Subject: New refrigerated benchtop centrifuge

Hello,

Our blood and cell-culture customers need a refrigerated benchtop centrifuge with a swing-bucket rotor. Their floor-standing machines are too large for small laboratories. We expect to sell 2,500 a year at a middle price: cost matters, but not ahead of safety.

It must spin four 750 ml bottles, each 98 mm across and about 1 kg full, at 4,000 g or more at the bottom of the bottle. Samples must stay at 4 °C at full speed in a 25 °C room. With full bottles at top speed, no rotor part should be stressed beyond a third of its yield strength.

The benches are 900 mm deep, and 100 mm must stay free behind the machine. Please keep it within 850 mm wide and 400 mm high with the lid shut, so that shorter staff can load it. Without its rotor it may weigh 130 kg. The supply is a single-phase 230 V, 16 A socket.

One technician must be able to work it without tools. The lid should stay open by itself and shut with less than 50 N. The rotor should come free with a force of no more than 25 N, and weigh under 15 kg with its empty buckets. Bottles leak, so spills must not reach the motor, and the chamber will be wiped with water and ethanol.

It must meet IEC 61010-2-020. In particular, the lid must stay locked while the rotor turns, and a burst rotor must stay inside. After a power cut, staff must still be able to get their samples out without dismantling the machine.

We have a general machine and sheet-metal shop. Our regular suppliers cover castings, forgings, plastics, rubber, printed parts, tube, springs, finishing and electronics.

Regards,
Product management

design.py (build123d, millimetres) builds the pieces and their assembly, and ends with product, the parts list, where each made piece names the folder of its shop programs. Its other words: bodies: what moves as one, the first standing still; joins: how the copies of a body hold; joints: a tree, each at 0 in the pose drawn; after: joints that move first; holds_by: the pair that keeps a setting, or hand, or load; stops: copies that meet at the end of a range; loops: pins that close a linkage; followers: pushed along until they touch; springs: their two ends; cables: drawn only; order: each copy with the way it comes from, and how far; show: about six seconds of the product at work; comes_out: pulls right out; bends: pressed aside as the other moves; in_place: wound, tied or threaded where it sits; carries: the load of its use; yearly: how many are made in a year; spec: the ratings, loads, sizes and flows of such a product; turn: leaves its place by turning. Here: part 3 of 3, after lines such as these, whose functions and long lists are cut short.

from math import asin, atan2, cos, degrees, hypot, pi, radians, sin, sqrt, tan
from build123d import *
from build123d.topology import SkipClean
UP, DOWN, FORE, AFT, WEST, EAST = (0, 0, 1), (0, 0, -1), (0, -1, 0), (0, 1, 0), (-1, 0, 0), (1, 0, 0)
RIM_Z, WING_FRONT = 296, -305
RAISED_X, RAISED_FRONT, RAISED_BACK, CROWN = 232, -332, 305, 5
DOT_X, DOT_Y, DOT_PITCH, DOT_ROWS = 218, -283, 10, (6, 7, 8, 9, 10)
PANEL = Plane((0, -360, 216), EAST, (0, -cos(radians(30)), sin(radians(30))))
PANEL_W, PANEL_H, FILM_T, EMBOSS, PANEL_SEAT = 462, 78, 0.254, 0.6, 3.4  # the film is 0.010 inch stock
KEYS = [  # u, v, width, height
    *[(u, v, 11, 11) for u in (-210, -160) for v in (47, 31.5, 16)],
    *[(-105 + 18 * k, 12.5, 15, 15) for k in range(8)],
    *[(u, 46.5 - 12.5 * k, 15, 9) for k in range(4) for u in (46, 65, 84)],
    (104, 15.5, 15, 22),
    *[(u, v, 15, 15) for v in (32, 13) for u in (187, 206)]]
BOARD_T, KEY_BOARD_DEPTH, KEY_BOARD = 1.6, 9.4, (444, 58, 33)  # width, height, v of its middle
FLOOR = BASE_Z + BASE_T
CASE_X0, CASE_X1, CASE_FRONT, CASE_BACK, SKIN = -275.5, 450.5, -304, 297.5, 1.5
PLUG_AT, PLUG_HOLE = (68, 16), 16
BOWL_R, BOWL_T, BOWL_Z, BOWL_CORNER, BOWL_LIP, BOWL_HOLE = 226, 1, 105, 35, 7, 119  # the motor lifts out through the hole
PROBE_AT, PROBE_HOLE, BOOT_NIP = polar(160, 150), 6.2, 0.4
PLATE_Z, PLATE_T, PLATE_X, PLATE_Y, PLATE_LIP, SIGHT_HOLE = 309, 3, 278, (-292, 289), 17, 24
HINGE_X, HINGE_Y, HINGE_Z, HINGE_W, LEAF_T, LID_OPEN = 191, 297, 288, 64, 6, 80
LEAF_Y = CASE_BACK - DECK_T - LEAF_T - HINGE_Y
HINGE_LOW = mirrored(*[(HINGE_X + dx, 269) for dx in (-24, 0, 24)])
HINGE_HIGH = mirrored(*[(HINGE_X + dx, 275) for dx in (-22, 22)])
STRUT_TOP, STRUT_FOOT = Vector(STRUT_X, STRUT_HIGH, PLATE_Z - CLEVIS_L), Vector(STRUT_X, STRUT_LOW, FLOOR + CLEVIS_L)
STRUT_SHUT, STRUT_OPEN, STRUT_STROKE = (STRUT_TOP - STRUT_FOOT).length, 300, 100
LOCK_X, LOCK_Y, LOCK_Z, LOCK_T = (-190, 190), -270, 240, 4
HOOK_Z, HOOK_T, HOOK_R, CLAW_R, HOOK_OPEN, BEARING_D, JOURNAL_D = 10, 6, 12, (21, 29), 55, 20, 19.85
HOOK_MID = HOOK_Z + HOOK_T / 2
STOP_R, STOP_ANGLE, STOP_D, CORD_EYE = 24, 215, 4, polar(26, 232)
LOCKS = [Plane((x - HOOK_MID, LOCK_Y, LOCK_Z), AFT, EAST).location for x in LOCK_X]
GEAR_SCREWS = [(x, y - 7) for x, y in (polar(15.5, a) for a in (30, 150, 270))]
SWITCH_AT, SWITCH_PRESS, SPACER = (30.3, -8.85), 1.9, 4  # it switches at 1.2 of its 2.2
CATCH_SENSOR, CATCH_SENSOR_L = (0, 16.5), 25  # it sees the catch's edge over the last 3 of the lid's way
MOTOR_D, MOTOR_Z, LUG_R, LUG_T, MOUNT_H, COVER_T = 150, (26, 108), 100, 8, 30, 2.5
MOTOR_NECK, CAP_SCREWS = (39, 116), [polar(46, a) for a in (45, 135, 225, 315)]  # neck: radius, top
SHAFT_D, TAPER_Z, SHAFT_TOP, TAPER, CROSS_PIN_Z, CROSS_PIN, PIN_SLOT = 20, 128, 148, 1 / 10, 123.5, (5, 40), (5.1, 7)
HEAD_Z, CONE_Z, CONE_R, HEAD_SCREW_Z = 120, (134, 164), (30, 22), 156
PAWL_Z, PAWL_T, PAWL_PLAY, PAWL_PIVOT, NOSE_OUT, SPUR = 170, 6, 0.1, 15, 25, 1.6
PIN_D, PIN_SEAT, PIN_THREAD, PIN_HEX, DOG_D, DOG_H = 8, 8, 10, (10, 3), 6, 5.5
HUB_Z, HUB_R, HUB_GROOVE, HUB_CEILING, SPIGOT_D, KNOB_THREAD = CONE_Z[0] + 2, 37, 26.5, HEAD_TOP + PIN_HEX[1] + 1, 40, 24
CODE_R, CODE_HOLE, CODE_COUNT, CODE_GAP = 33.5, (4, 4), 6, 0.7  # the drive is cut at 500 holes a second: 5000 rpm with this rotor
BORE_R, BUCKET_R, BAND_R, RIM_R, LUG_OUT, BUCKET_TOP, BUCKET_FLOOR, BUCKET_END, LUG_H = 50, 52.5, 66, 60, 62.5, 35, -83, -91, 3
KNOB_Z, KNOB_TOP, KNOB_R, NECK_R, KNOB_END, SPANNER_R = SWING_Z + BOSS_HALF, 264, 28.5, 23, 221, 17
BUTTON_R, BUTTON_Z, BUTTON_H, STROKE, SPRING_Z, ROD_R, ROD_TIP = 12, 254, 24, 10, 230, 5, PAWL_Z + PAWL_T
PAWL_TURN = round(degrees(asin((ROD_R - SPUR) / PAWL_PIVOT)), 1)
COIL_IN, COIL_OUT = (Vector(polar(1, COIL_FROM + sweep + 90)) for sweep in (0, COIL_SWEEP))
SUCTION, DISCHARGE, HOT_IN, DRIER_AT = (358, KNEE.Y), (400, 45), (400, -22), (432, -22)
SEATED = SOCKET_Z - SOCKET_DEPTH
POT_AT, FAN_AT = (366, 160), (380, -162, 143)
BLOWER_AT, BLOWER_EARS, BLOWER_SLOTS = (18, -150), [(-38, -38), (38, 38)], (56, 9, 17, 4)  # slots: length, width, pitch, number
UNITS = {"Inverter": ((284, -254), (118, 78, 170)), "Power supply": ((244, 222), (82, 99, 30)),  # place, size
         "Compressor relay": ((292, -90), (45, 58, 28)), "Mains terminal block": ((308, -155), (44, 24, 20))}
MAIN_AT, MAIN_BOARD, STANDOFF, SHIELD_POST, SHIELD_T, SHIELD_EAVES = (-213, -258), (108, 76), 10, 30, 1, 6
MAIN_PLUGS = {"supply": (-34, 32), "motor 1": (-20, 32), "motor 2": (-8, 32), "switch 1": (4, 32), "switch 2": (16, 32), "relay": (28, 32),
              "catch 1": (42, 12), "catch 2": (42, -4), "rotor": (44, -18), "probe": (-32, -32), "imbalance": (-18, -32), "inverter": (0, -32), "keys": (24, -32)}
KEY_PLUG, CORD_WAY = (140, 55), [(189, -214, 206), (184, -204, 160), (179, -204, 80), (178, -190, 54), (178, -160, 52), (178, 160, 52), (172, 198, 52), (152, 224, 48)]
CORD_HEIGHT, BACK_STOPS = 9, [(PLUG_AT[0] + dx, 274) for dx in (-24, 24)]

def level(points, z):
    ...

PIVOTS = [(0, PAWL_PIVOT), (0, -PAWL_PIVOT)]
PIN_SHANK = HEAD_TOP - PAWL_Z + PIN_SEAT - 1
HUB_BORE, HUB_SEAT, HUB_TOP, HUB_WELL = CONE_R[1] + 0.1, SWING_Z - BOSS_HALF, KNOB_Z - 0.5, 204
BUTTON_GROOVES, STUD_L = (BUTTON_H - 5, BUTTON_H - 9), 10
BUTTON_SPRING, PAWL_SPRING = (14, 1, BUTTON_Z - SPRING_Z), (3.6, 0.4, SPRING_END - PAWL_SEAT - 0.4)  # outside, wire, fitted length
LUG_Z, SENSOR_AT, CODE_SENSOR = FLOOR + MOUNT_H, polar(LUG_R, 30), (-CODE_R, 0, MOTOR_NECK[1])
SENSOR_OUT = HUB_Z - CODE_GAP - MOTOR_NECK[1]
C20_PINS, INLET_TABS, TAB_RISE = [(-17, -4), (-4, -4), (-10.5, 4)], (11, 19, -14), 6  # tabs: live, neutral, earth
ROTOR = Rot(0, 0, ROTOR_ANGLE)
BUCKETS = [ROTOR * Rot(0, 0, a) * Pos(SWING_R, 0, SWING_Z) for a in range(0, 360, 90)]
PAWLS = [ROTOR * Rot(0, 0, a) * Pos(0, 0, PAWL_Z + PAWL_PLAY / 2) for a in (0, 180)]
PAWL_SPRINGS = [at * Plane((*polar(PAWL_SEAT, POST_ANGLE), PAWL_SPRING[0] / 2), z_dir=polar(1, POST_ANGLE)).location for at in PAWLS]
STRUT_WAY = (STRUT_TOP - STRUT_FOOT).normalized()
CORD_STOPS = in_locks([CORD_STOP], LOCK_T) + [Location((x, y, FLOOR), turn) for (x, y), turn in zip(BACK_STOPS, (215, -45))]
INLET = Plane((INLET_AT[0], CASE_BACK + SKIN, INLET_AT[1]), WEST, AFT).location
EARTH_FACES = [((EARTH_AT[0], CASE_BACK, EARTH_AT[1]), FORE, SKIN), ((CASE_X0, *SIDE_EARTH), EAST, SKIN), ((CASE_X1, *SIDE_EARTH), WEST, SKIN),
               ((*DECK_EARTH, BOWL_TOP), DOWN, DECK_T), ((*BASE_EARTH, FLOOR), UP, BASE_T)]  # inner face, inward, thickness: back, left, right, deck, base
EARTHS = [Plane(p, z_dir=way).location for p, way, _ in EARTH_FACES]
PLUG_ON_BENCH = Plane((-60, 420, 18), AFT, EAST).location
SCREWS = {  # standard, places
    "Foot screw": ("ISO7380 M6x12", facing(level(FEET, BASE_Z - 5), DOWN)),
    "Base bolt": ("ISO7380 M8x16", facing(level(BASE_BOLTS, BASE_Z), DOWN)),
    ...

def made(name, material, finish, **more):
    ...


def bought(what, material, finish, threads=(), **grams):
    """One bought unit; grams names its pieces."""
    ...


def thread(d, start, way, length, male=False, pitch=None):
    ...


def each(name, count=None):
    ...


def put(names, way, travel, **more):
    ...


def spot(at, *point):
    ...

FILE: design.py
def heading(at, way):
    return list((at * Pos(*way)).position - at.position)


def cable(d, colour, *points):
    return {"d": d, "finish": f"{colour} rubber", "through": [p if isinstance(p[0], str) else ["frame", list(p)] for p in points]}


def terminal(unit, place):
    (x, y), (_, _, h) = UNITS[unit]
    return x + 10 * place, y, FLOOR + h + 8


def plug(name, pin=0):
    return MAIN_AT[0] + MAIN_PLUGS[name][0] + 1.25 * pin, MAIN_AT[1] + MAIN_PLUGS[name][1], FLOOR + STANDOFF + BOARD_T + 7


def mains_core(k, colour):
    """Live (k = 0) or neutral (k = 1), from the inlet's switch to the terminal block, and from there to the power supply and the inverter."""
    dz, post = 4 * k, terminal("Mains terminal block", k - 1)
    return [cable(3, colour, spot(INLET, INLET_TABS[k], TAB_RISE, -34), (-170, 256, 58 + dz), (0, 282, 70 + dz), (190, 268, 80 + dz), (262, 225, 86 + dz), (282, 130, 90 + dz), (280, -90, 100 + dz), post),
            cable(3, colour, post, (276, -100, 82 + dz), (276, 130, 76 + dz), terminal("Power supply", k + 1)),
            cable(3, colour, post, (305 + dz, -190, 170), (312 + dz, -215, 210), terminal("Inverter", k + 3))]


def earth_wires():
    """From the inlet to the back plate's stud, and on to each other panel and each mains unit."""
    back, left, right, deck, base = (spot(at, 0, 0, 4) for at in EARTHS)
    return [cable(3, "green", *way) for way in (
        (spot(INLET, INLET_TABS[2], TAB_RISE, -34), (-145, 262, 50), back), (back, (-140, 262, 78), (-215, 266, 84), left), (back, (-100, 284, 55), (60, 282, 50), base),
        (base, (160, 286, 50), (300, 288, 60), (415, 286, 76), right), (base, (160, 282, 70), (240, 280, 180), deck), (base, (160, 284, 60), (300, 280, 95), POT_TERMINALS),
        (base, (160, 278, 66), (225, 262, 85), terminal("Power supply", 3)), (base, (160, 280, 74), (262, 232, 94), (284, 130, 98), (284, -90, 108), (315, -190, 175), (325, -215, 210), terminal("Inverter", 5)))]


def lock_leads(k, at):
    side = LOCK_X[k - 1]

    def to_board(name, pin, z):
        x, y, top = plug(f"{name} {k}", pin)
        return [(150, -311, z + 2 * pin), (-140, -311, z + 2 * pin)] * (side > 0) + [(x + pin, -313, 66), (x + pin, -300, 52), (x + pin, y - 8, 52), (x, y, top)]

    stop, back_stop = (spot(CORD_STOPS[n], 0, 0, CORD_HEIGHT) for n in (k - 1, k + 1))
    return [*[cable(1.5, colour, spot(at, 11 * pin, -7, -63.3), (side - 77, -285 + 5 * pin, 190), *to_board("motor", pin, 70)) for pin, colour in ((-1, "red"), (1, "black"))],
            *[cable(1.5, "white", spot(at, SWITCH_AT[0] + 22, SWITCH_AT[1] + 1 + 3 * pin, HOOK_MID), (side - 10, -212 + 2 * pin, 200), (side - 20, -250 + 2 * pin, 150), *to_board("switch", pin, 80))
              for pin in (-1, 1)],
            cable(2.5, "black", spot(at, *CATCH_SENSOR, LOCK_T - CATCH_SENSOR_L), (side - 48, -266, 258), (side - 56, -245, 245), (side - 58, -246, 200), (side - 58, -285, 160), *to_board("catch", 0, 90)),
            # the emergency release: a cord from the hook's eye to the plug, in a sheath that runs from stop to stop under two arches of the guard ring
            cable(1.5, "red", [f"hook {k}", spot(at, *CORD_EYE, HOOK_MID)], stop), cable(1.5, "red", back_stop, (PLUG_AT[0], CASE_BACK - 7, FLOOR)),
            cable(4, "black", stop, *[(x * side / LOCK_X[1], y, z) for x, y, z in CORD_WAY], *[(-100, 252, 45), (-20, 270, 35), (25, 267, 31)] * (side < 0), back_stop)]


def act(name, moved, start, end, grip, at, by, curve, hold="Base plate-1", kind="joint"):
    return {"act": name, kind: moved, "from": start, "to": end, "grip": grip, "at": list(at), "hold": hold, "by": by, "curve": curve, "source": "worked"}


def lock_steps(k):
    """The gear motor's screws are tightened once the hook's journal has centred its shaft."""
    return [{"put": [f"Lock frame-{k}"]}, put([f"Stop pin-{k}", f"Cord stop-{k}"], EAST, 20), put(f"Catch sensor-{k}", WEST, 15), put([f"Lock motor-{k}", f"Lock motor shaft-{k}"], WEST, 30), put(each("Gear motor screw", 6)[3 * k - 3:3 * k], EAST, 15),
            put(each("Switch spacer", 4)[2 * k - 2:2 * k], EAST, 15), put([f"Lock switch-{k}", f"Switch plunger-{k}"], EAST, 20), put(each("Switch screw")[2 * k - 2:2 * k], EAST, 25),
            put(f"Hook-{k}", EAST, 30), put(f"Hook set screw-{k}", UP, 15), put(f"Lock cheek-{k}", EAST, 15)]


def swung(angle):
    return {f"bucket {k}.turn": angle for k in (1, 2, 3, 4)}


def into_posts(name, rise):
    """Two come in from the back and two from the front."""
    return [{"put": [f"{name}-{k}", f"{name}-{k + 1}"], "path": [[0, 0, rise], [0, y, 0]]} for k, y in ((1, 60), (3, -160))]


def earth_steps(k, screw):
    inward = Vector(EARTH_FACES[k - 1][1])
    return [put(screw, -inward, 20), put(f"Earth washer-{k}", inward, 12), put(f"Earth nut-{k}", inward, 12)]


def earthed(panel, k, way, travel):
    return [{"group": panel, "steps": [{"put": [f"{panel}-1"]}, *earth_steps(k, f"Earth screw-{k}")]}, put(f"@{panel}", way, travel)]


GREY, PAINT = "#b4b7b3 plastic", "#d5d6d1 paint"
MOTOR = "induction motor 3 x 230 V 1.3 kW from 4700 to 15200 rpm, 2.6 N m, pull-out 6 N m, with greased FKM shaft seal 20 x 30 x 7, speed sensor and thermal switch"
PROXIMITY = "inductive sensor M5 x 0.5 x 25, flush, 1.5 mm, 3 kHz, PNP 24 V, with lock nut and lead"
HINGE_AT, POT_TERMINALS = [0, HINGE_Y, HINGE_Z], (POT_AT[0] - 25, POT_AT[1] + 105, 100)
UNLOCKED = {"lock 1": HOOK_OPEN, "lock 2": HOOK_OPEN}
OPENED = {**UNLOCKED, "lid": LID_OPEN}
START_KEY = spot(PANEL.location, *KEYS[-2][:2], EMBOSS)
LID_LIP, BUCKET_RIM = [0, RAISED_FRONT + 2, RIM_Z], spot(BUCKETS[0], -BORE_R - 3, 0, BUCKET_TOP)

product = {
    "name": "Refrigerated benchtop centrifuge with swing-bucket rotor",
    "yearly": 2500,
    "pieces": {
        **made("Lid shell", "ABS V0", GREY), **made("Front cover", "ABS V0", GREY), **made("Side cover", "ABS V0", GREY),
        **made("Key carrier", "ABS V0", GREY), **made("Key film", "PET", "#4f7bab plastic"), **made("Sight glass", "PC", "clear"),
        **made("Display pane", "PC", "clear"), **made("Sight pane", "PC", "clear"), **made("Drip shield", "PC V0", "clear"),
        **made("Key board", "FR4", "green"), **made("Main board", "FR4", "green"),
        **made("Base plate", "mild steel S235", PAINT), **made("Guard ring", "mild steel S235", PAINT), **made("Post", "mild steel S235", "zinc steel"),
        **made("Deck", "mild steel S235", PAINT), **made("Left panel", "steel DC01", "#b4b7b3 paint"), **made("Right panel", "steel DC01", "#b4b7b3 paint"),
        **made("Back plate", "stainless steel 304", "stainless steel"), **made("Spacer rail", "stainless steel 304", "stainless steel"),
        **made("Bowl", "stainless steel 304", "stainless steel"), **made("Bowl jacket", "foam", "black foam"), **made("Gasket", "rubber EPDM", "#2b2c2e rubber"),
        **made("Boot", "rubber EPDM", "black rubber"), **made("Motor cover", "PP", "#3a3b3d plastic"),
        **made("Evaporator coil", "copper", "copper"), **made("Liquid line", "copper", "copper"), **made("Hot gas line", "copper", "copper"),
        **made("Lid plate", "mild steel S235", PAINT), **made("Lid liner", "ABS", "#d5d6d1 plastic"), **made("Lid insulation", "foam", "black foam"),
        **made("Hinge bar", "mild steel S235", "zinc steel"), **made("Catch", "stainless steel 304", "stainless steel"),
        **made("Lock frame", "mild steel S235", "zinc steel"), **made("Lock cheek", "mild steel S235", "zinc steel"), **made("Hook", "sintered steel", "blackened steel"),
        **made("Drive head", "stainless steel 303", "stainless steel", threads=[thread(6, p, DOWN, PIN_THREAD + 1.5) for p in level(PIVOTS, PAWL_Z - PIN_SEAT)]),
        **made("Driving pin", "stainless steel 303", "stainless steel", threads=[thread(6, (0, 0, -PIN_SHANK - 2), DOWN, PIN_THREAD - 2, True)]),
        **made("Head cap", "stainless steel 303", "stainless steel"), **made("Pawl", "sintered stainless steel", "stainless steel"),
        **made("Pawl spring", "stainless steel 304", "stainless steel"), **made("Button spring", "stainless steel 304", "stainless steel"),
        **made("Rotor yoke", "stainless steel 17-4PH", "#161616 paint"), **made("Bucket", "aluminium 7075-T6", "black anodised aluminium"),
        **made("Rotor hub", "stainless steel 303", "stainless steel", threads=[thread(KNOB_THREAD, (0, 0, HUB_TOP), DOWN, HUB_TOP - KNOB_END + 3, pitch=1.5)]),
        **made("Rotor knob", "stainless steel 303", "stainless steel", threads=[thread(KNOB_THREAD, (0, 0, KNOB_END), UP, KNOB_Z - KNOB_END - 3, True, 1.5)]),
        **made("Release rod", "stainless steel 303", "stainless steel", threads=[thread(6, (0, 0, BUTTON_Z + 2), UP, STUD_L - 2, True)]),
        **made("Release button", "aluminium 6061-T6", "green anodised aluminium", threads=[thread(6, (0, 0, 0), UP, STUD_L + 3)]),
        **bought(MOTOR, "aluminium", "aluminium",
                 [thread(4, p, DOWN, 10) for p in level(CAP_SCREWS, MOTOR_Z[1])] + [thread(5, (*SENSOR_AT, LUG_Z), UP, LUG_T), thread(5, CODE_SENSOR, DOWN, 10, pitch=0.5)], Motor=8500),
        **bought(MOTOR, "stainless steel", "stainless steel", [thread(6, (0, 0, SHAFT_TOP), DOWN, 16)], Motor_shaft=300),
        **bought(MOTOR, "rubber", "black rubber", Shaft_seal=6),
        **bought("radial blower 97 x 33, fan 24 V 12 W", "PBT-GF30 V0", "black plastic", Motor_blower=130, Blower_wheel=40),
        **bought(PROXIMITY, "stainless steel", "stainless steel", [thread(5, (0, 0, 0), DOWN, CATCH_SENSOR_L - SENSOR_OUT, True, 0.5)], Rotor_sensor=5),
        **bought("anti-vibration bobbin 30 x 30, M8 tapped 10 deep at both ends", "zinc steel", "zinc steel", [thread(8, (0, 0, 0), UP, 10)], Mount_plate=15),
        **bought("anti-vibration bobbin 30 x 30, M8 tapped 10 deep at both ends", "rubber NR", "black rubber", Mount_rubber=21),
        **bought("vibration sensor 24 V, stud M5", "stainless steel", "stainless steel", [thread(5, (0, 0, 0), DOWN, 7, True)], Imbalance_sensor=25),
        **bought("temperature probe NTC 10k, 6 x 36", "stainless steel", "stainless steel", Chamber_probe=8),
        **bought("hermetic compressor R134a 230 V 450 W, with start relay and thermal cut-out", "steel", "black paint", Compressor=11500),
        **bought("finned condenser 236 x 242 x 44 with fan 230 V 30 W", "aluminium", "aluminium", Condenser=3200, Condenser_fan=150),
        **bought("filter drier with capillary coil 1.0 x 2000", "copper", "copper", Drier=110),
        **bought("closed-cell pipe insulation 8 x 9, slit, self-sealing", "foam", "black foam", Suction_sleeve=8),
        **bought("closed-cell pipe insulation 6 x 9, slit, self-sealing", "foam", "black foam", Liquid_sleeve=7),
        **bought("frequency inverter 1.5 kW 230 V, 600 Hz, with brake resistor", "PC-ABS V0", "dark grey plastic", Inverter=1700),
        **bought("enclosed power supply 230 V to 24 V 50 W", "aluminium", "aluminium", Power_supply=230),
        **bought("solid state relay 25 A 230 V, control 3 to 32 V DC", "PBT-GF30 V0", "black plastic", Compressor_relay=110),
        **bought("covered terminal block, two poles, 32 A 450 V", "PA6 V0", "grey plastic", Mains_terminal_block=40),
        **bought("IEC appliance inlet C20 with fuse and two-pole switch, 16 A 250 V, snap-in", "PA6", "#2a2a2a plastic", Mains_inlet=70, Mains_rocker=3),
        **bought("IEC connector C19, moulded on the cord", "PVC", "black plastic", Cord_connector=30),
        **bought("mains plug CEE 7/7 16 A, moulded on the cord", "PVC", "black plastic", Mains_plug=50),
        **bought("LCD module 152 x 28 view, backlit, 5 V 0.4 W, I2C", "glass", "#47744c plastic", Display=60),
        **bought("gear motor 37 mm, 24 V, 35 rpm, 0.7 N m", "steel", "zinc steel", [thread(3, p, DOWN, 3) for p in level(GEAR_SCREWS, 0)], Lock_motor=163, Lock_motor_shaft=7),
        **bought("microswitch 28 x 16 x 10 with pin plunger, gold contacts 0.1 A, travel 2.2", "PBT-GF30 V0", "black plastic", Lock_switch=6, Switch_plunger=0.2),
        **bought("gas spring with eyes 8/18, stroke 100, length 300, damped, 600 N", "steel", "black paint", Gas_spring_tube=115, Gas_spring_rod=75),
        **bought("clevis DIN 71752 G8x16", "steel", "zinc steel", [thread(8, (0, 0, 0), UP, 16)], Clevis=37),
        **bought("lid hinge 64 wide, pin 6, with heel", "stainless steel", "stainless steel",
                 [thread(4, (x - HINGE_X, LEAF_Y, z - HINGE_Z), AFT, LEAF_T) for x, z in HINGE_LOW if x > 0], Hinge_fixed_leaf=100),
        **bought("lid hinge 64 wide, pin 6, with heel", "stainless steel", "stainless steel",
                 [thread(5, (x - HINGE_X, y - HINGE_Y, PLATE_Z - HINGE_Z), DOWN, 5) for x, y in HINGE_HIGH if x > 0], Hinge_moving_leaf=110),
        **bought("cable end stop 9 x 13 for a sheath of 4, stud M4, brass", "brass", "brass", [thread(4, (0, 0, 0), DOWN, 4, True)], Cord_stop=6),
        **bought("male-female hexagon standoff M3 x 10 + 6, brass", "brass", "brass", [thread(3, (0, 0, 0), DOWN, 6, True), thread(3, (0, 0, STANDOFF), DOWN, 7)], Standoff=2),
        **bought("male-female hexagon standoff M3 x 30 + 6, brass", "brass", "brass", [thread(3, (0, 0, 0), DOWN, 6, True), thread(3, (0, 0, SHIELD_POST), DOWN, 7)], Shield_standoff=6),
        **bought("round spacer M3 x 4, bore 3.2, outside 6, nylon", "PA6", "white plastic", Switch_spacer=0.1),
        **bought("rubber foot 50 x 13, screw hole M6, 68 kg", "rubber", "#a9abad rubber", Foot=30),
        **bought("hole plug 16 mm, flat head 21", "PA6", "white plastic", Release_plug=1),
        **bought("toothed lock washer DIN 6798 A 4.3", "spring steel", "zinc steel", Earth_washer=0.15),
        **bought(PROXIMITY, "stainless steel", "stainless steel", [thread(5, (0, 0, LOCK_T), DOWN, LOCK_T, True, 0.5)], Catch_sensor=5),
        **bought("screw and washer assembly M3 x 8, DIN 6900", "steel", "zinc steel", [thread(3, (0, 0, 0), DOWN, 6.7, True)], Gear_motor_screw=0.8),
        **bought("grooved pin ISO 8740 5 x 40, stainless", "stainless steel", "stainless steel", Cross_pin=6.2),
        **bought("half-length grooved pin ISO 8745 8 x 16", "steel", "zinc steel", Clevis_pin=6.3),
        **bought("half-length grooved pin ISO 8745 4 x 16", "steel", "zinc steel", Stop_pin=1.6),
        "Rod clip": {"bought": "DIN6799 8"}, "Earth nut": {"bought": "ISO4032 M4"}, "Post nut": {"bought": "ISO7040 M8"},
        **{name: {"bought": standard} for name, (standard, _) in SCREWS.items()},
    },

    "bodies": {
        "frame": ["Base plate-1"],
        "lid": ["Lid shell-1", "Lid plate-1", "Lid liner-1", "Lid insulation-1", "Sight glass-1", "Clevis-2", "Clevis pin-2", *each("Catch", 2), *each("Hinge moving leaf", 2),
                "Hinge bar-1", "Sight pane-1", *each("Liner screw"), *each("Clevis screw"), *each("Lid hinge screw"), *each("Lid screw")],
        "strut tube": ["Gas spring tube-1"], "strut rod": ["Gas spring rod-1"],
        "drive": ["Motor shaft-1", "Drive head-1", "Cross pin-1", "Head screw-1", "Head cap-1", *each("Driving pin", 2), *each("Pawl spring", 2)],
        "rotor": ["Rotor yoke-1", "Rotor hub-1", "Rotor knob-1", "Button spring-1"],
        "button": ["Release button-1", "Release rod-1", "Rod clip-1"],
        **{f"bucket {k}": [f"Bucket-{k}"] for k in (1, 2, 3, 4)},
        **{f"pawl {k}": [f"Pawl-{k}"] for k in (1, 2)},
        **{f"hook {k}": [f"Hook-{k}", f"Lock motor shaft-{k}", f"Hook set screw-{k}"] for k in (1, 2)},
        **{f"plunger {k}": [f"Switch plunger-{k}"] for k in (1, 2)},
        "fan": ["Condenser fan-1"], "blower": ["Blower wheel-1"], "rocker": ["Mains rocker-1"],
    },
    "joins": [
        ["Guard ring-1", "Base plate-1", "weld"],  # MIG fillets between the arches
        *[[catch, "Lid plate-1", "weld"] for catch in each("Catch", 2)],  # round the head, with 309L wire
        ["Evaporator coil-1", "Bowl-1", "solder"],  # soft solder along the coil
        # the six pipe joints are torch brazed, neither soft soldered nor furnace brazed
        ["Liquid line-1", "Evaporator coil-1", "solder"], ["Evaporator coil-1", "Compressor-1", "solder"], ["Liquid line-1", "Drier-1", "solder"],
        ["Drier-1", "Condenser-1", "solder"], ["Hot gas line-1", "Compressor-1", "solder"], ["Hot gas line-1", "Condenser-1", "solder"],
        ["Bowl jacket-1", "Bowl-1", "glue"], ["Chamber probe-1", "Bowl-1", "glue"], ["Gasket-1", "Deck-1", "glue"], ["Gasket-1", "Bowl-1", "glue"],
        ["Suction sleeve-1", "Evaporator coil-1", "glue"], ["Liquid sleeve-1", "Liquid line-1", "glue"], ["Suction sleeve-1", "Bowl jacket-1", "glue"], ["Liquid sleeve-1", "Bowl jacket-1", "glue"],
        ["Key film-1", "Key carrier-1", "glue"], ["Key film-1", "Display pane-1", "glue"], ["Key carrier-1", "Front cover-1", "glue"], ["Display-1", "Key board-1", "solder"],
        ["Sight pane-1", "Lid liner-1", "glue"], ["Lid insulation-1", "Lid plate-1", "glue"], ["Sight glass-1", "Lid plate-1", "glue"],
        ["Rotor hub-1", "Rotor yoke-1", "press"], ["Cross pin-1", "Motor shaft-1", "press"], ["Shaft seal-1", "Motor-1", "press"],
        *[[f"{pin}-{k}", f"{seat}-{k}", "press"] for pin, seat in (("Stop pin", "Lock frame"), ("Clevis pin", "Clevis")) for k in (1, 2)],
        ["Rod clip-1", "Release rod-1", "snap"], ["Mains inlet-1", "Back plate-1", "snap"], ["Release plug-1", "Back plate-1", "snap"],
        ["Cord connector-1", "Mains inlet-1", "press"],  # a plug that its sprung contacts hold, and that a hand pulls out
        # thread locker on the threads that turn or shake
        ["Rotor knob-1", "Rotor hub-1", "glue"], ["Release button-1", "Release rod-1", "glue"],
        *[[f"Driving pin-{k}", "Drive head-1", "glue"] for k in (1, 2)], *[[f"Hook set screw-{k}", f"Hook-{k}", "glue"] for k in (1, 2)],
        *[[screw, plate, "glue"] for screw, plate in zip(each("Base bolt", 3) + each("Motor screw"), each("Mount plate", 6))],
        ["Head screw-1", "Motor shaft-1", "glue"], *[[screw, "Base plate-1", "glue"] for screw in each("Post bolt")], *[[screw, "Lid plate-1", "glue"] for screw in each("Liner screw")],
        *[[screw, f"Lock {('frame', 'cheek')[n // 2 % 2]}-{n // 4 + 1}", "glue"] for n, screw in enumerate(each("Lock screw"))],
        *[[stop, seat, "glue"] for stop, seat in zip(each("Cord stop", 4), each("Lock frame", 2) + ["Base plate-1"] * 2)],
        *[[screw, "Motor-1", "glue"] for screw in each("Motor cover screw")],  # a weak grade: the cover comes off for cleaning
        ["Rotor sensor-1", "Motor-1", "glue"],  # thread sealant, which keeps spills out of the motor
    ],
    "joints": [
        *[{"name": f"lock {k}", "type": "hinge", "on": "frame", "moves": f"hook {k}", "at": spot(at, 0, 0, HOOK_MID), "axis": EAST, "range": [0, HOOK_OPEN]} for k, at in enumerate(LOCKS, 1)],
        *[{"name": f"switch {k}", "type": "slide", "on": "frame", "moves": f"plunger {k}", "at": spot(at, SWITCH_AT[0] - 6.3, 0, HOOK_MID), "axis": UP, "range": [0, SWITCH_PRESS]} for k, at in enumerate(LOCKS, 1)],
        {"name": "lid", "type": "hinge", "on": "frame", "moves": "lid", "at": HINGE_AT, "axis": WEST, "range": [0, LID_OPEN], "after": UNLOCKED},
        {"name": "strut swing", "type": "hinge", "on": "lid", "moves": "strut tube", "at": list(STRUT_TOP), "axis": EAST},
        {"name": "strut", "type": "slide", "on": "strut tube", "moves": "strut rod", "at": list(STRUT_FOOT), "axis": list(-STRUT_WAY), "range": [STRUT_OPEN - STRUT_STROKE - STRUT_SHUT, STRUT_OPEN - STRUT_SHUT]},
        {"name": "spin", "type": "hinge", "on": "frame", "moves": "drive", "at": [0, 0, MOTOR_Z[1]], "axis": UP},
        # seated, the pawls latch the rotor; lifted, the hand holds it
        {"name": "rotor lift", "type": "slide", "on": "drive", "moves": "rotor", "at": [0, 0, CONE_Z[1]], "axis": UP, "range": [0, 60], "comes_out": True, "holds_by": "hand", "after": {**OPENED, "button": STROKE}},
        {"name": "button", "type": "slide", "on": "rotor", "moves": "button", "at": [0, 0, BUTTON_Z], "axis": DOWN, "range": [0, STROKE], "after": OPENED},
        *[{"name": f"pawl {k}", "type": "hinge", "on": "drive", "moves": f"pawl {k}", "at": spot(at, 0, PAWL_PIVOT, PAWL_T / 2), "axis": DOWN, "range": [0, PAWL_TURN]} for k, at in enumerate(PAWLS, 1)],
        *[{"name": f"bucket {k}", "type": "turn-slide", "on": "rotor", "moves": f"bucket {k}", "at": list(at.position), "axis": UP, "about": heading(at, FORE),
           "range": {"slide": [0, 120], "turn": [0, 90]}, "comes_out": True, "holds_by": "load", "after": OPENED}  # only the lift waits for the lid: the swing is free under it
          for k, at in enumerate(BUCKETS, 1)],
        {"name": "fan", "type": "hinge", "on": "frame", "moves": "fan", "at": FAN_AT, "axis": EAST},
        {"name": "blower", "type": "hinge", "on": "frame", "moves": "blower", "at": [*BLOWER_AT, FLOOR + 20], "axis": UP},
        {"name": "mains switch", "type": "hinge", "on": "frame", "moves": "rocker", "at": spot(INLET, 15, 0, 2), "axis": EAST, "range": [0, 18]},
    ],
    "stops": [
        {"joint": "lid", "at": LID_OPEN, "between": ["Hinge moving leaf-1", "Back plate-1"]},
        {"joint": "button", "at": 0, "between": ["Rod clip-1", "Rotor knob-1"]}, {"joint": "button", "at": STROKE, "between": ["Release button-1", "Rotor knob-1"]},
        {"joint": "rotor lift", "at": 0, "between": ["Rotor hub-1", "Drive head-1"]},
        *[{"joint": f"lock {k}", "at": end, "between": [f"Hook-{k}", f"Stop pin-{k}"]} for k in (1, 2) for end in (0, HOOK_OPEN)],
    ],
    "bends": [["Gasket-1", "Lid liner-1"]],
    "loops": [{"between": ["strut rod", "frame"], "at": list(STRUT_FOOT), "axis": EAST}],
    "followers": [
        *[{"joint": f"pawl {k}", "between": [f"Pawl-{k}", "Release rod-1", "Rotor hub-1"], "toward": -1} for k in (1, 2)],
        *[{"joint": f"switch {k}", "between": [f"Switch plunger-{k}", f"Hook-{k}"], "toward": 1} for k in (1, 2)],
    ],
    "springs": [
        {"copy": "Gas spring rod-1", "from": ["frame", list(STRUT_FOOT)], "to": ["lid", list(STRUT_TOP)]},
        {"copy": "Button spring-1", "from": ["rotor", [0, 0, SPRING_Z]], "to": ["button", [0, 0, BUTTON_Z]]},
        *[{"copy": f"Pawl spring-{k}", "from": [f"pawl {k}", spot(at, 0, 0, 0)], "to": ["drive", spot(at, 0, 0, PAWL_SPRING[2])]} for k, at in enumerate(PAWL_SPRINGS, 1)],
    ],
    "cables": [  # ring terminals, plugs and the ties that hold the harness to the chassis are left out
        cable(7, "black", spot(INLET, C20_PINS[2][0], 0, 55), (-160, 385, 25), (-120, 420, 8), spot(PLUG_ON_BENCH, 0, 0, 0)),
        *earth_wires(), *mains_core(0, "brown"), *mains_core(1, "blue"),
        cable(3, "brown", terminal("Mains terminal block", -1), (298, -125, 72), terminal("Compressor relay", 0.5)),
        cable(3, "brown", terminal("Compressor relay", 1.5), (286, 60, 80), (290, 260, 100), POT_TERMINALS),
        cable(3, "blue", terminal("Mains terminal block", 0), (300, -100, 85), (286, 60, 85), (290, 260, 105), POT_TERMINALS),
        cable(5, "black", POT_TERMINALS, (298, 245, 115), (286, 90, 115), (320, -10, 130), (380, -42, 143), (FAN_AT[0] + 19, FAN_AT[1] + 104, FAN_AT[2])),  # three cores; the fan runs with the compressor
        cable(9, "grey", terminal("Inverter", -2), (200, -222, 170), (190, -190, 45), (125, -60, 45), (MOTOR_D / 2 + 18, 0, MOTOR_Z[0] + 20)),  # three phases, earth and speed sensor as one cable
        *[cable(1.5, colour, terminal("Power supply", pin - 2), (187, 187, 50 + 2 * pin), (0, 150, 36 + 2 * pin), (-140, 0, 36 + 2 * pin), (-180, -180, 45 + 2 * pin), (-235, -213, 50 + 2 * pin), plug("supply", pin))
          for pin, colour in ((-1, "red"), (1, "black"))],
        *[cable(1.5, colour, terminal("Power supply", pin - 2), (192, 180, 50 + 2 * pin), (150, 60, 34 + 2 * pin), (125, -110, 34 + 2 * pin), (BLOWER_AT[0] + 47, BLOWER_AT[1], 40 + 2 * pin))
          for pin, colour in ((-1, "red"), (1, "black"))],  # the blower runs whenever the machine is on
        cable(5, "grey", plug("inverter"), (-195, -304, 48), (-150, -304, 45), (150, -300, 45), (212, -290, 185), terminal("Inverter", -5)),
        cable(4, "grey", plug("relay"), (-175, -238, 52), (-145, -262, 48), (120, -265, 40), (250, -150, 50), terminal("Compressor relay", -1)),
        cable(3, "grey", plug("probe"), (-240, -275, 54), (-215, -215, 54), (-183, -183, 50), (-145, 0, 50), (*PROBE_AT, BOWL_Z - 30)),
        cable(3, "grey", plug("imbalance"), (-228, -275, 54), (-208, -218, 54), (-178, -186, 50), (-120, 90, 45), (50, 130, 65), (*SENSOR_AT, LUG_Z + LUG_T + 14)),
        cable(2.5, "black", plug("rotor"), (-180, -262, 54), (-195, -215, 54), (-174, -190, 48), (-135, -40, 52), *[(x, 0, LUG_Z + 4) for x in (-85, -60, -CODE_R - 3)],
              *[(-CODE_R, 0, z) for z in (LUG_Z + 8, LUG_Z + 20, HUB_Z - CODE_GAP - CATCH_SENSOR_L)]),
        cable(4, "grey", plug("keys"), (-186, -303, 50), (-178, -313, 70), (-150, -311, 120), (110, -310, 190), spot(PANEL.location, *KEY_PLUG, -KEY_BOARD_DEPTH - BOARD_T - 7)),
        *lock_leads(1, LOCKS[0]), *lock_leads(2, LOCKS[1]),
    ],
    "order": [
        {"put": ["Base plate-1"]}, put("Guard ring-1", UP, 30), put(each("Foot", 6), DOWN, 20), put(each("Foot screw"), DOWN, 25),
        put(each("Post", 4) + ["Clevis-1"], UP, 30), put(each("Mount plate", 6) + each("Mount rubber", 3), UP, 280), put(each("Base bolt"), DOWN, 30),
        *into_posts("Post bolt", 20), put(["Cord stop-3", "Cord stop-4"], UP, 280), *earth_steps(5, "Base earth screw-1"),
        put(["Compressor-1"], UP, 280), put(["Condenser-1", "Condenser fan-1"], UP, 280), put("Drier-1", UP, 220), put("Hot gas line-1", UP, 100), put(each("Compressor screw"), UP, 280),
        put([f"{name}-1" for name in UNITS], UP, 280), put(["Motor blower-1", "Blower wheel-1"], UP, 280), put(each("Unit screw"), UP, 280),
        {"group": "chamber", "steps": [{"put": ["Bowl-1"]}, put("Evaporator coil-1", DOWN, 200), put("Liquid line-1", list(-COIL_IN), 15), {"put": ["Bowl jacket-1"], "in_place": "poured"}, put("Chamber probe-1", UP, 40)]},
        put("@chamber", UP, 230), {"put": ["Suction sleeve-1", "Liquid sleeve-1"], "in_place": "opened"},
        {"group": "motor", "steps": [{"put": ["Motor-1", "Motor shaft-1", "Shaft seal-1"]}, put("Cross pin-1", heading(ROTOR, EAST), 60), put(["Imbalance sensor-1", "Rotor sensor-1"], UP, 20)]},
        put("@motor", UP, 280), put(each("Motor screw"), UP, 250),
        put(each("Standoff", 4), UP, 15), put("Main board-1", UP, 280), put(each("Shield standoff", 4), UP, 15), put("Drip shield-1", UP, 250), put(each("Shield screw"), UP, 15),
        *earthed("Deck", 4, UP, 100), put(each("Deck screw") + each("Cover top screw"), UP, 25), *into_posts("Post nut", -45), put("Gasket-1", UP, 30),
        put("Boot-1", UP, 200), put("Motor cover-1", UP, 200), put(each("Motor cover screw"), UP, 15),
        {"group": "head", "steps": [{"put": ["Drive head-1"]}, put("Head screw-1", UP, 45), put(each("Pawl", 2), UP, 15), put(each("Pawl spring", 2), UP, 15), put("Head cap-1", UP, 15), put(each("Driving pin", 2), UP, 30)]},
        put("@head", UP, 180),  # a key reaches its captive screw between the pawls
        {"group": "knob", "steps": [{"put": ["Rotor knob-1"]}, put("Button spring-1", UP, 40), put("Release rod-1", DOWN, 50), put("Release button-1", UP, 20), put("Rod clip-1", heading(ROTOR, WEST), 20)]},
        {"group": "rotor", "steps": [{"put": ["Rotor yoke-1"]}, put("Rotor hub-1", DOWN, 45), put("@knob", UP, 60)]},
        put("@rotor", UP, 160), put(each("Bucket", 4), UP, 170),
        {"group": "key panel", "steps": [{"put": ["Key board-1"]}, put("Display-1", PANEL.z_dir, 15)]},
        {"group": "front", "steps": [{"put": ["Front cover-1"]}, put("Key carrier-1", PANEL.z_dir, 20), put("Display pane-1", PANEL.z_dir, 20), put("Key film-1", PANEL.z_dir, 20), put("@key panel", -PANEL.z_dir, 25), put(each("Key board screw"), -PANEL.z_dir, 15)]},
        *earthed("Right panel", 3, EAST, 40), put(each("Right screw"), EAST, 15),
        *[step for k in (1, 2) for step in ({"group": f"lock {k}", "steps": lock_steps(k)}, put(f"@lock {k}", FORE, 120))], put(each("Lock screw"), UP, 15),
        {"group": "lid", "steps": [
            {"put": ["Lid plate-1"]}, put(each("Catch", 2) + ["Hinge bar-1"], UP, 65), put("Clevis-2", DOWN, 20), put(each("Clevis screw"), UP, 25),
            *[put([f"Hinge fixed leaf-{k}", f"Hinge moving leaf-{k}"], AFT, 40) for k in (1, 2)], put(each("Lid hinge screw"), UP, 20),
            put(["Lid insulation-1", "Sight pane-1"], DOWN, 20), put("Lid liner-1", DOWN, 60), put(each("Liner screw"), DOWN, 15),
            put("Sight glass-1", UP, 20), put("Lid shell-1", UP, 60), put(each("Lid screw"), DOWN, 20),
            put(["Gas spring tube-1", "Gas spring rod-1"], DOWN, 30), put("Clevis pin-2", WEST, 25)]},
        put("@lid", UP, 260), put(each("Deck hinge screw"), AFT, 15), put("Clevis pin-1", WEST, 25),  # the hooks stand open for this
        *earthed("Left panel", 2, WEST, 40), put(each("Left screw"), WEST, 15),
        *earthed("Back plate", 1, AFT, 20), put("Spacer rail-1", AFT, 20), put(each("Back screw") + each("Corner screw") + each("Rail screw"), AFT, 15),
        put(["Mains inlet-1", "Mains rocker-1"], AFT, 40), put("Release plug-1", AFT, 15), put("Side cover-1", UP, 40), put("Tab screw-1", AFT, 15),
        {"put": each("Side cover screw"), "path": [[0, 0, -20], [0, -60, 0]]}, put("@front", FORE, 60), put(each("Cover foot screw"), DOWN, 15), put(["Cord connector-1", "Mains plug-1"], AFT, 30),
    ],
    "show": [
        {"move": UNLOCKED, "seconds": 0.4}, {"move": {"lid": LID_OPEN}, "seconds": 1},
        {"move": {"spin": 180, **swung(90)}, "seconds": 1.3}, {"move": {"spin": 360, **swung(0)}, "seconds": 1.1},
        {"move": {"lid": 0}, "seconds": 0.9}, {"move": {"lock 1": 0, "lock 2": 0}, "seconds": 0.3},
        {"move": {"spin": 1080, "fan": 720, "blower": 720, **swung(90)}, "seconds": 0.7}, {"move": {"spin": 1800, "fan": 1440, "blower": 1440, **swung(0)}, "seconds": 0.7},
    ],
    "carries": [{"on": each("Bucket", 4), "newtons": 40}],  # four full bottles at rest; at 4700 rpm each bucket pulls 65 kN against its opposite
    "spec": {
        "size": [745, None, 360], "grams": 116000, "volts": 230, "watts": 2250, "rpm": 4700, "rcf": 4816, "range_c": [-10, 40],
        "wetted": ["Bowl-1", "Gasket-1", "Boot-1", "Motor cover-1", "Rotor yoke-1", "Bucket-1"], "meets": ["water", "ethanol"],
        "loads": [{"joint": "spin", "newton_metres": 6}, {"in": "Evaporator coil-1", "bar": 10}, {"in": "Hot gas line-1", "bar": 20}],  # the spindle is loaded with the motor's pull-out torque
        "flows": [{"of": "refrigerant R134a", "bar": 10, "in": [*DRIER_AT, SEATED + 2], "out": [*SUCTION, SEATED + 2], "bore": 4}],
        "acts": [
            act("switch on", "mains switch", 0, 18, "Mains rocker-1", spot(INLET, 15, 9, 7.2), ["snap action of the bought switch"], [[0, 0], [8, 7], [10, 0], [18, 8]]),
            act("door", "lid", 0, LID_OPEN, "Lid shell-1", LID_LIP, ["Gas spring rod-1"], [[0, -19], [20, -20], [40, -21], [60, -22], [LID_OPEN, -24]]),
            act("rotor release button", "button", 0, STROKE, "Release button-1", (0, 0, BUTTON_Z + BUTTON_H), ["Button spring-1", *each("Pawl spring", 2)], [[0, 7], [5, 12], [STROKE, 17]], "Rotor knob-1"),
            act("lift", "rotor lift", 0, 60, "Rotor knob-1", (KNOB_R, 0, KNOB_TOP - 4), ["weight"], [[0, 0], [0.5, 120], [60, 120]]),
            act("bucket hang", "bucket 1.slide", 120, 0, "Bucket-1", BUCKET_RIM, ["weight", ["Bucket-1", "Rotor yoke-1"]], [[120, -9], [0.5, -9], [0, 0]]),
            act("check that a bucket swings", "bucket 1.turn", 0, 45, "Bucket-1", BUCKET_RIM, ["weight", ["Bucket-1", "Rotor yoke-1"]], [[0, 0.2], [20, 1.6], [45, 3]]),
            act("lift", "750 ml bottle", 0, 150, "Bucket-1", BUCKET_RIM, ["weight"], [[0, 0], [1, 9], [150, 9]], "Rotor yoke-1", "mate"),
            act("door", "lid", LID_OPEN, 0, "Lid shell-1", (DOT_X - 30, DOT_Y - 20, 318), ["Gas spring rod-1"], [[LID_OPEN, 31], [60, 32], [40, 33], [20, 33], [0, 32]]),
            act("key press", "fingertip", 0, 0.55, "Key film-1", START_KEY, ["the film, bending", "snap dome of the tactile switch"], [[0, 0], [0.25, 1.2], [0.42, 3.6], [0.5, 3], [0.55, 5.5]], kind="mate"),
        ],
    },
}
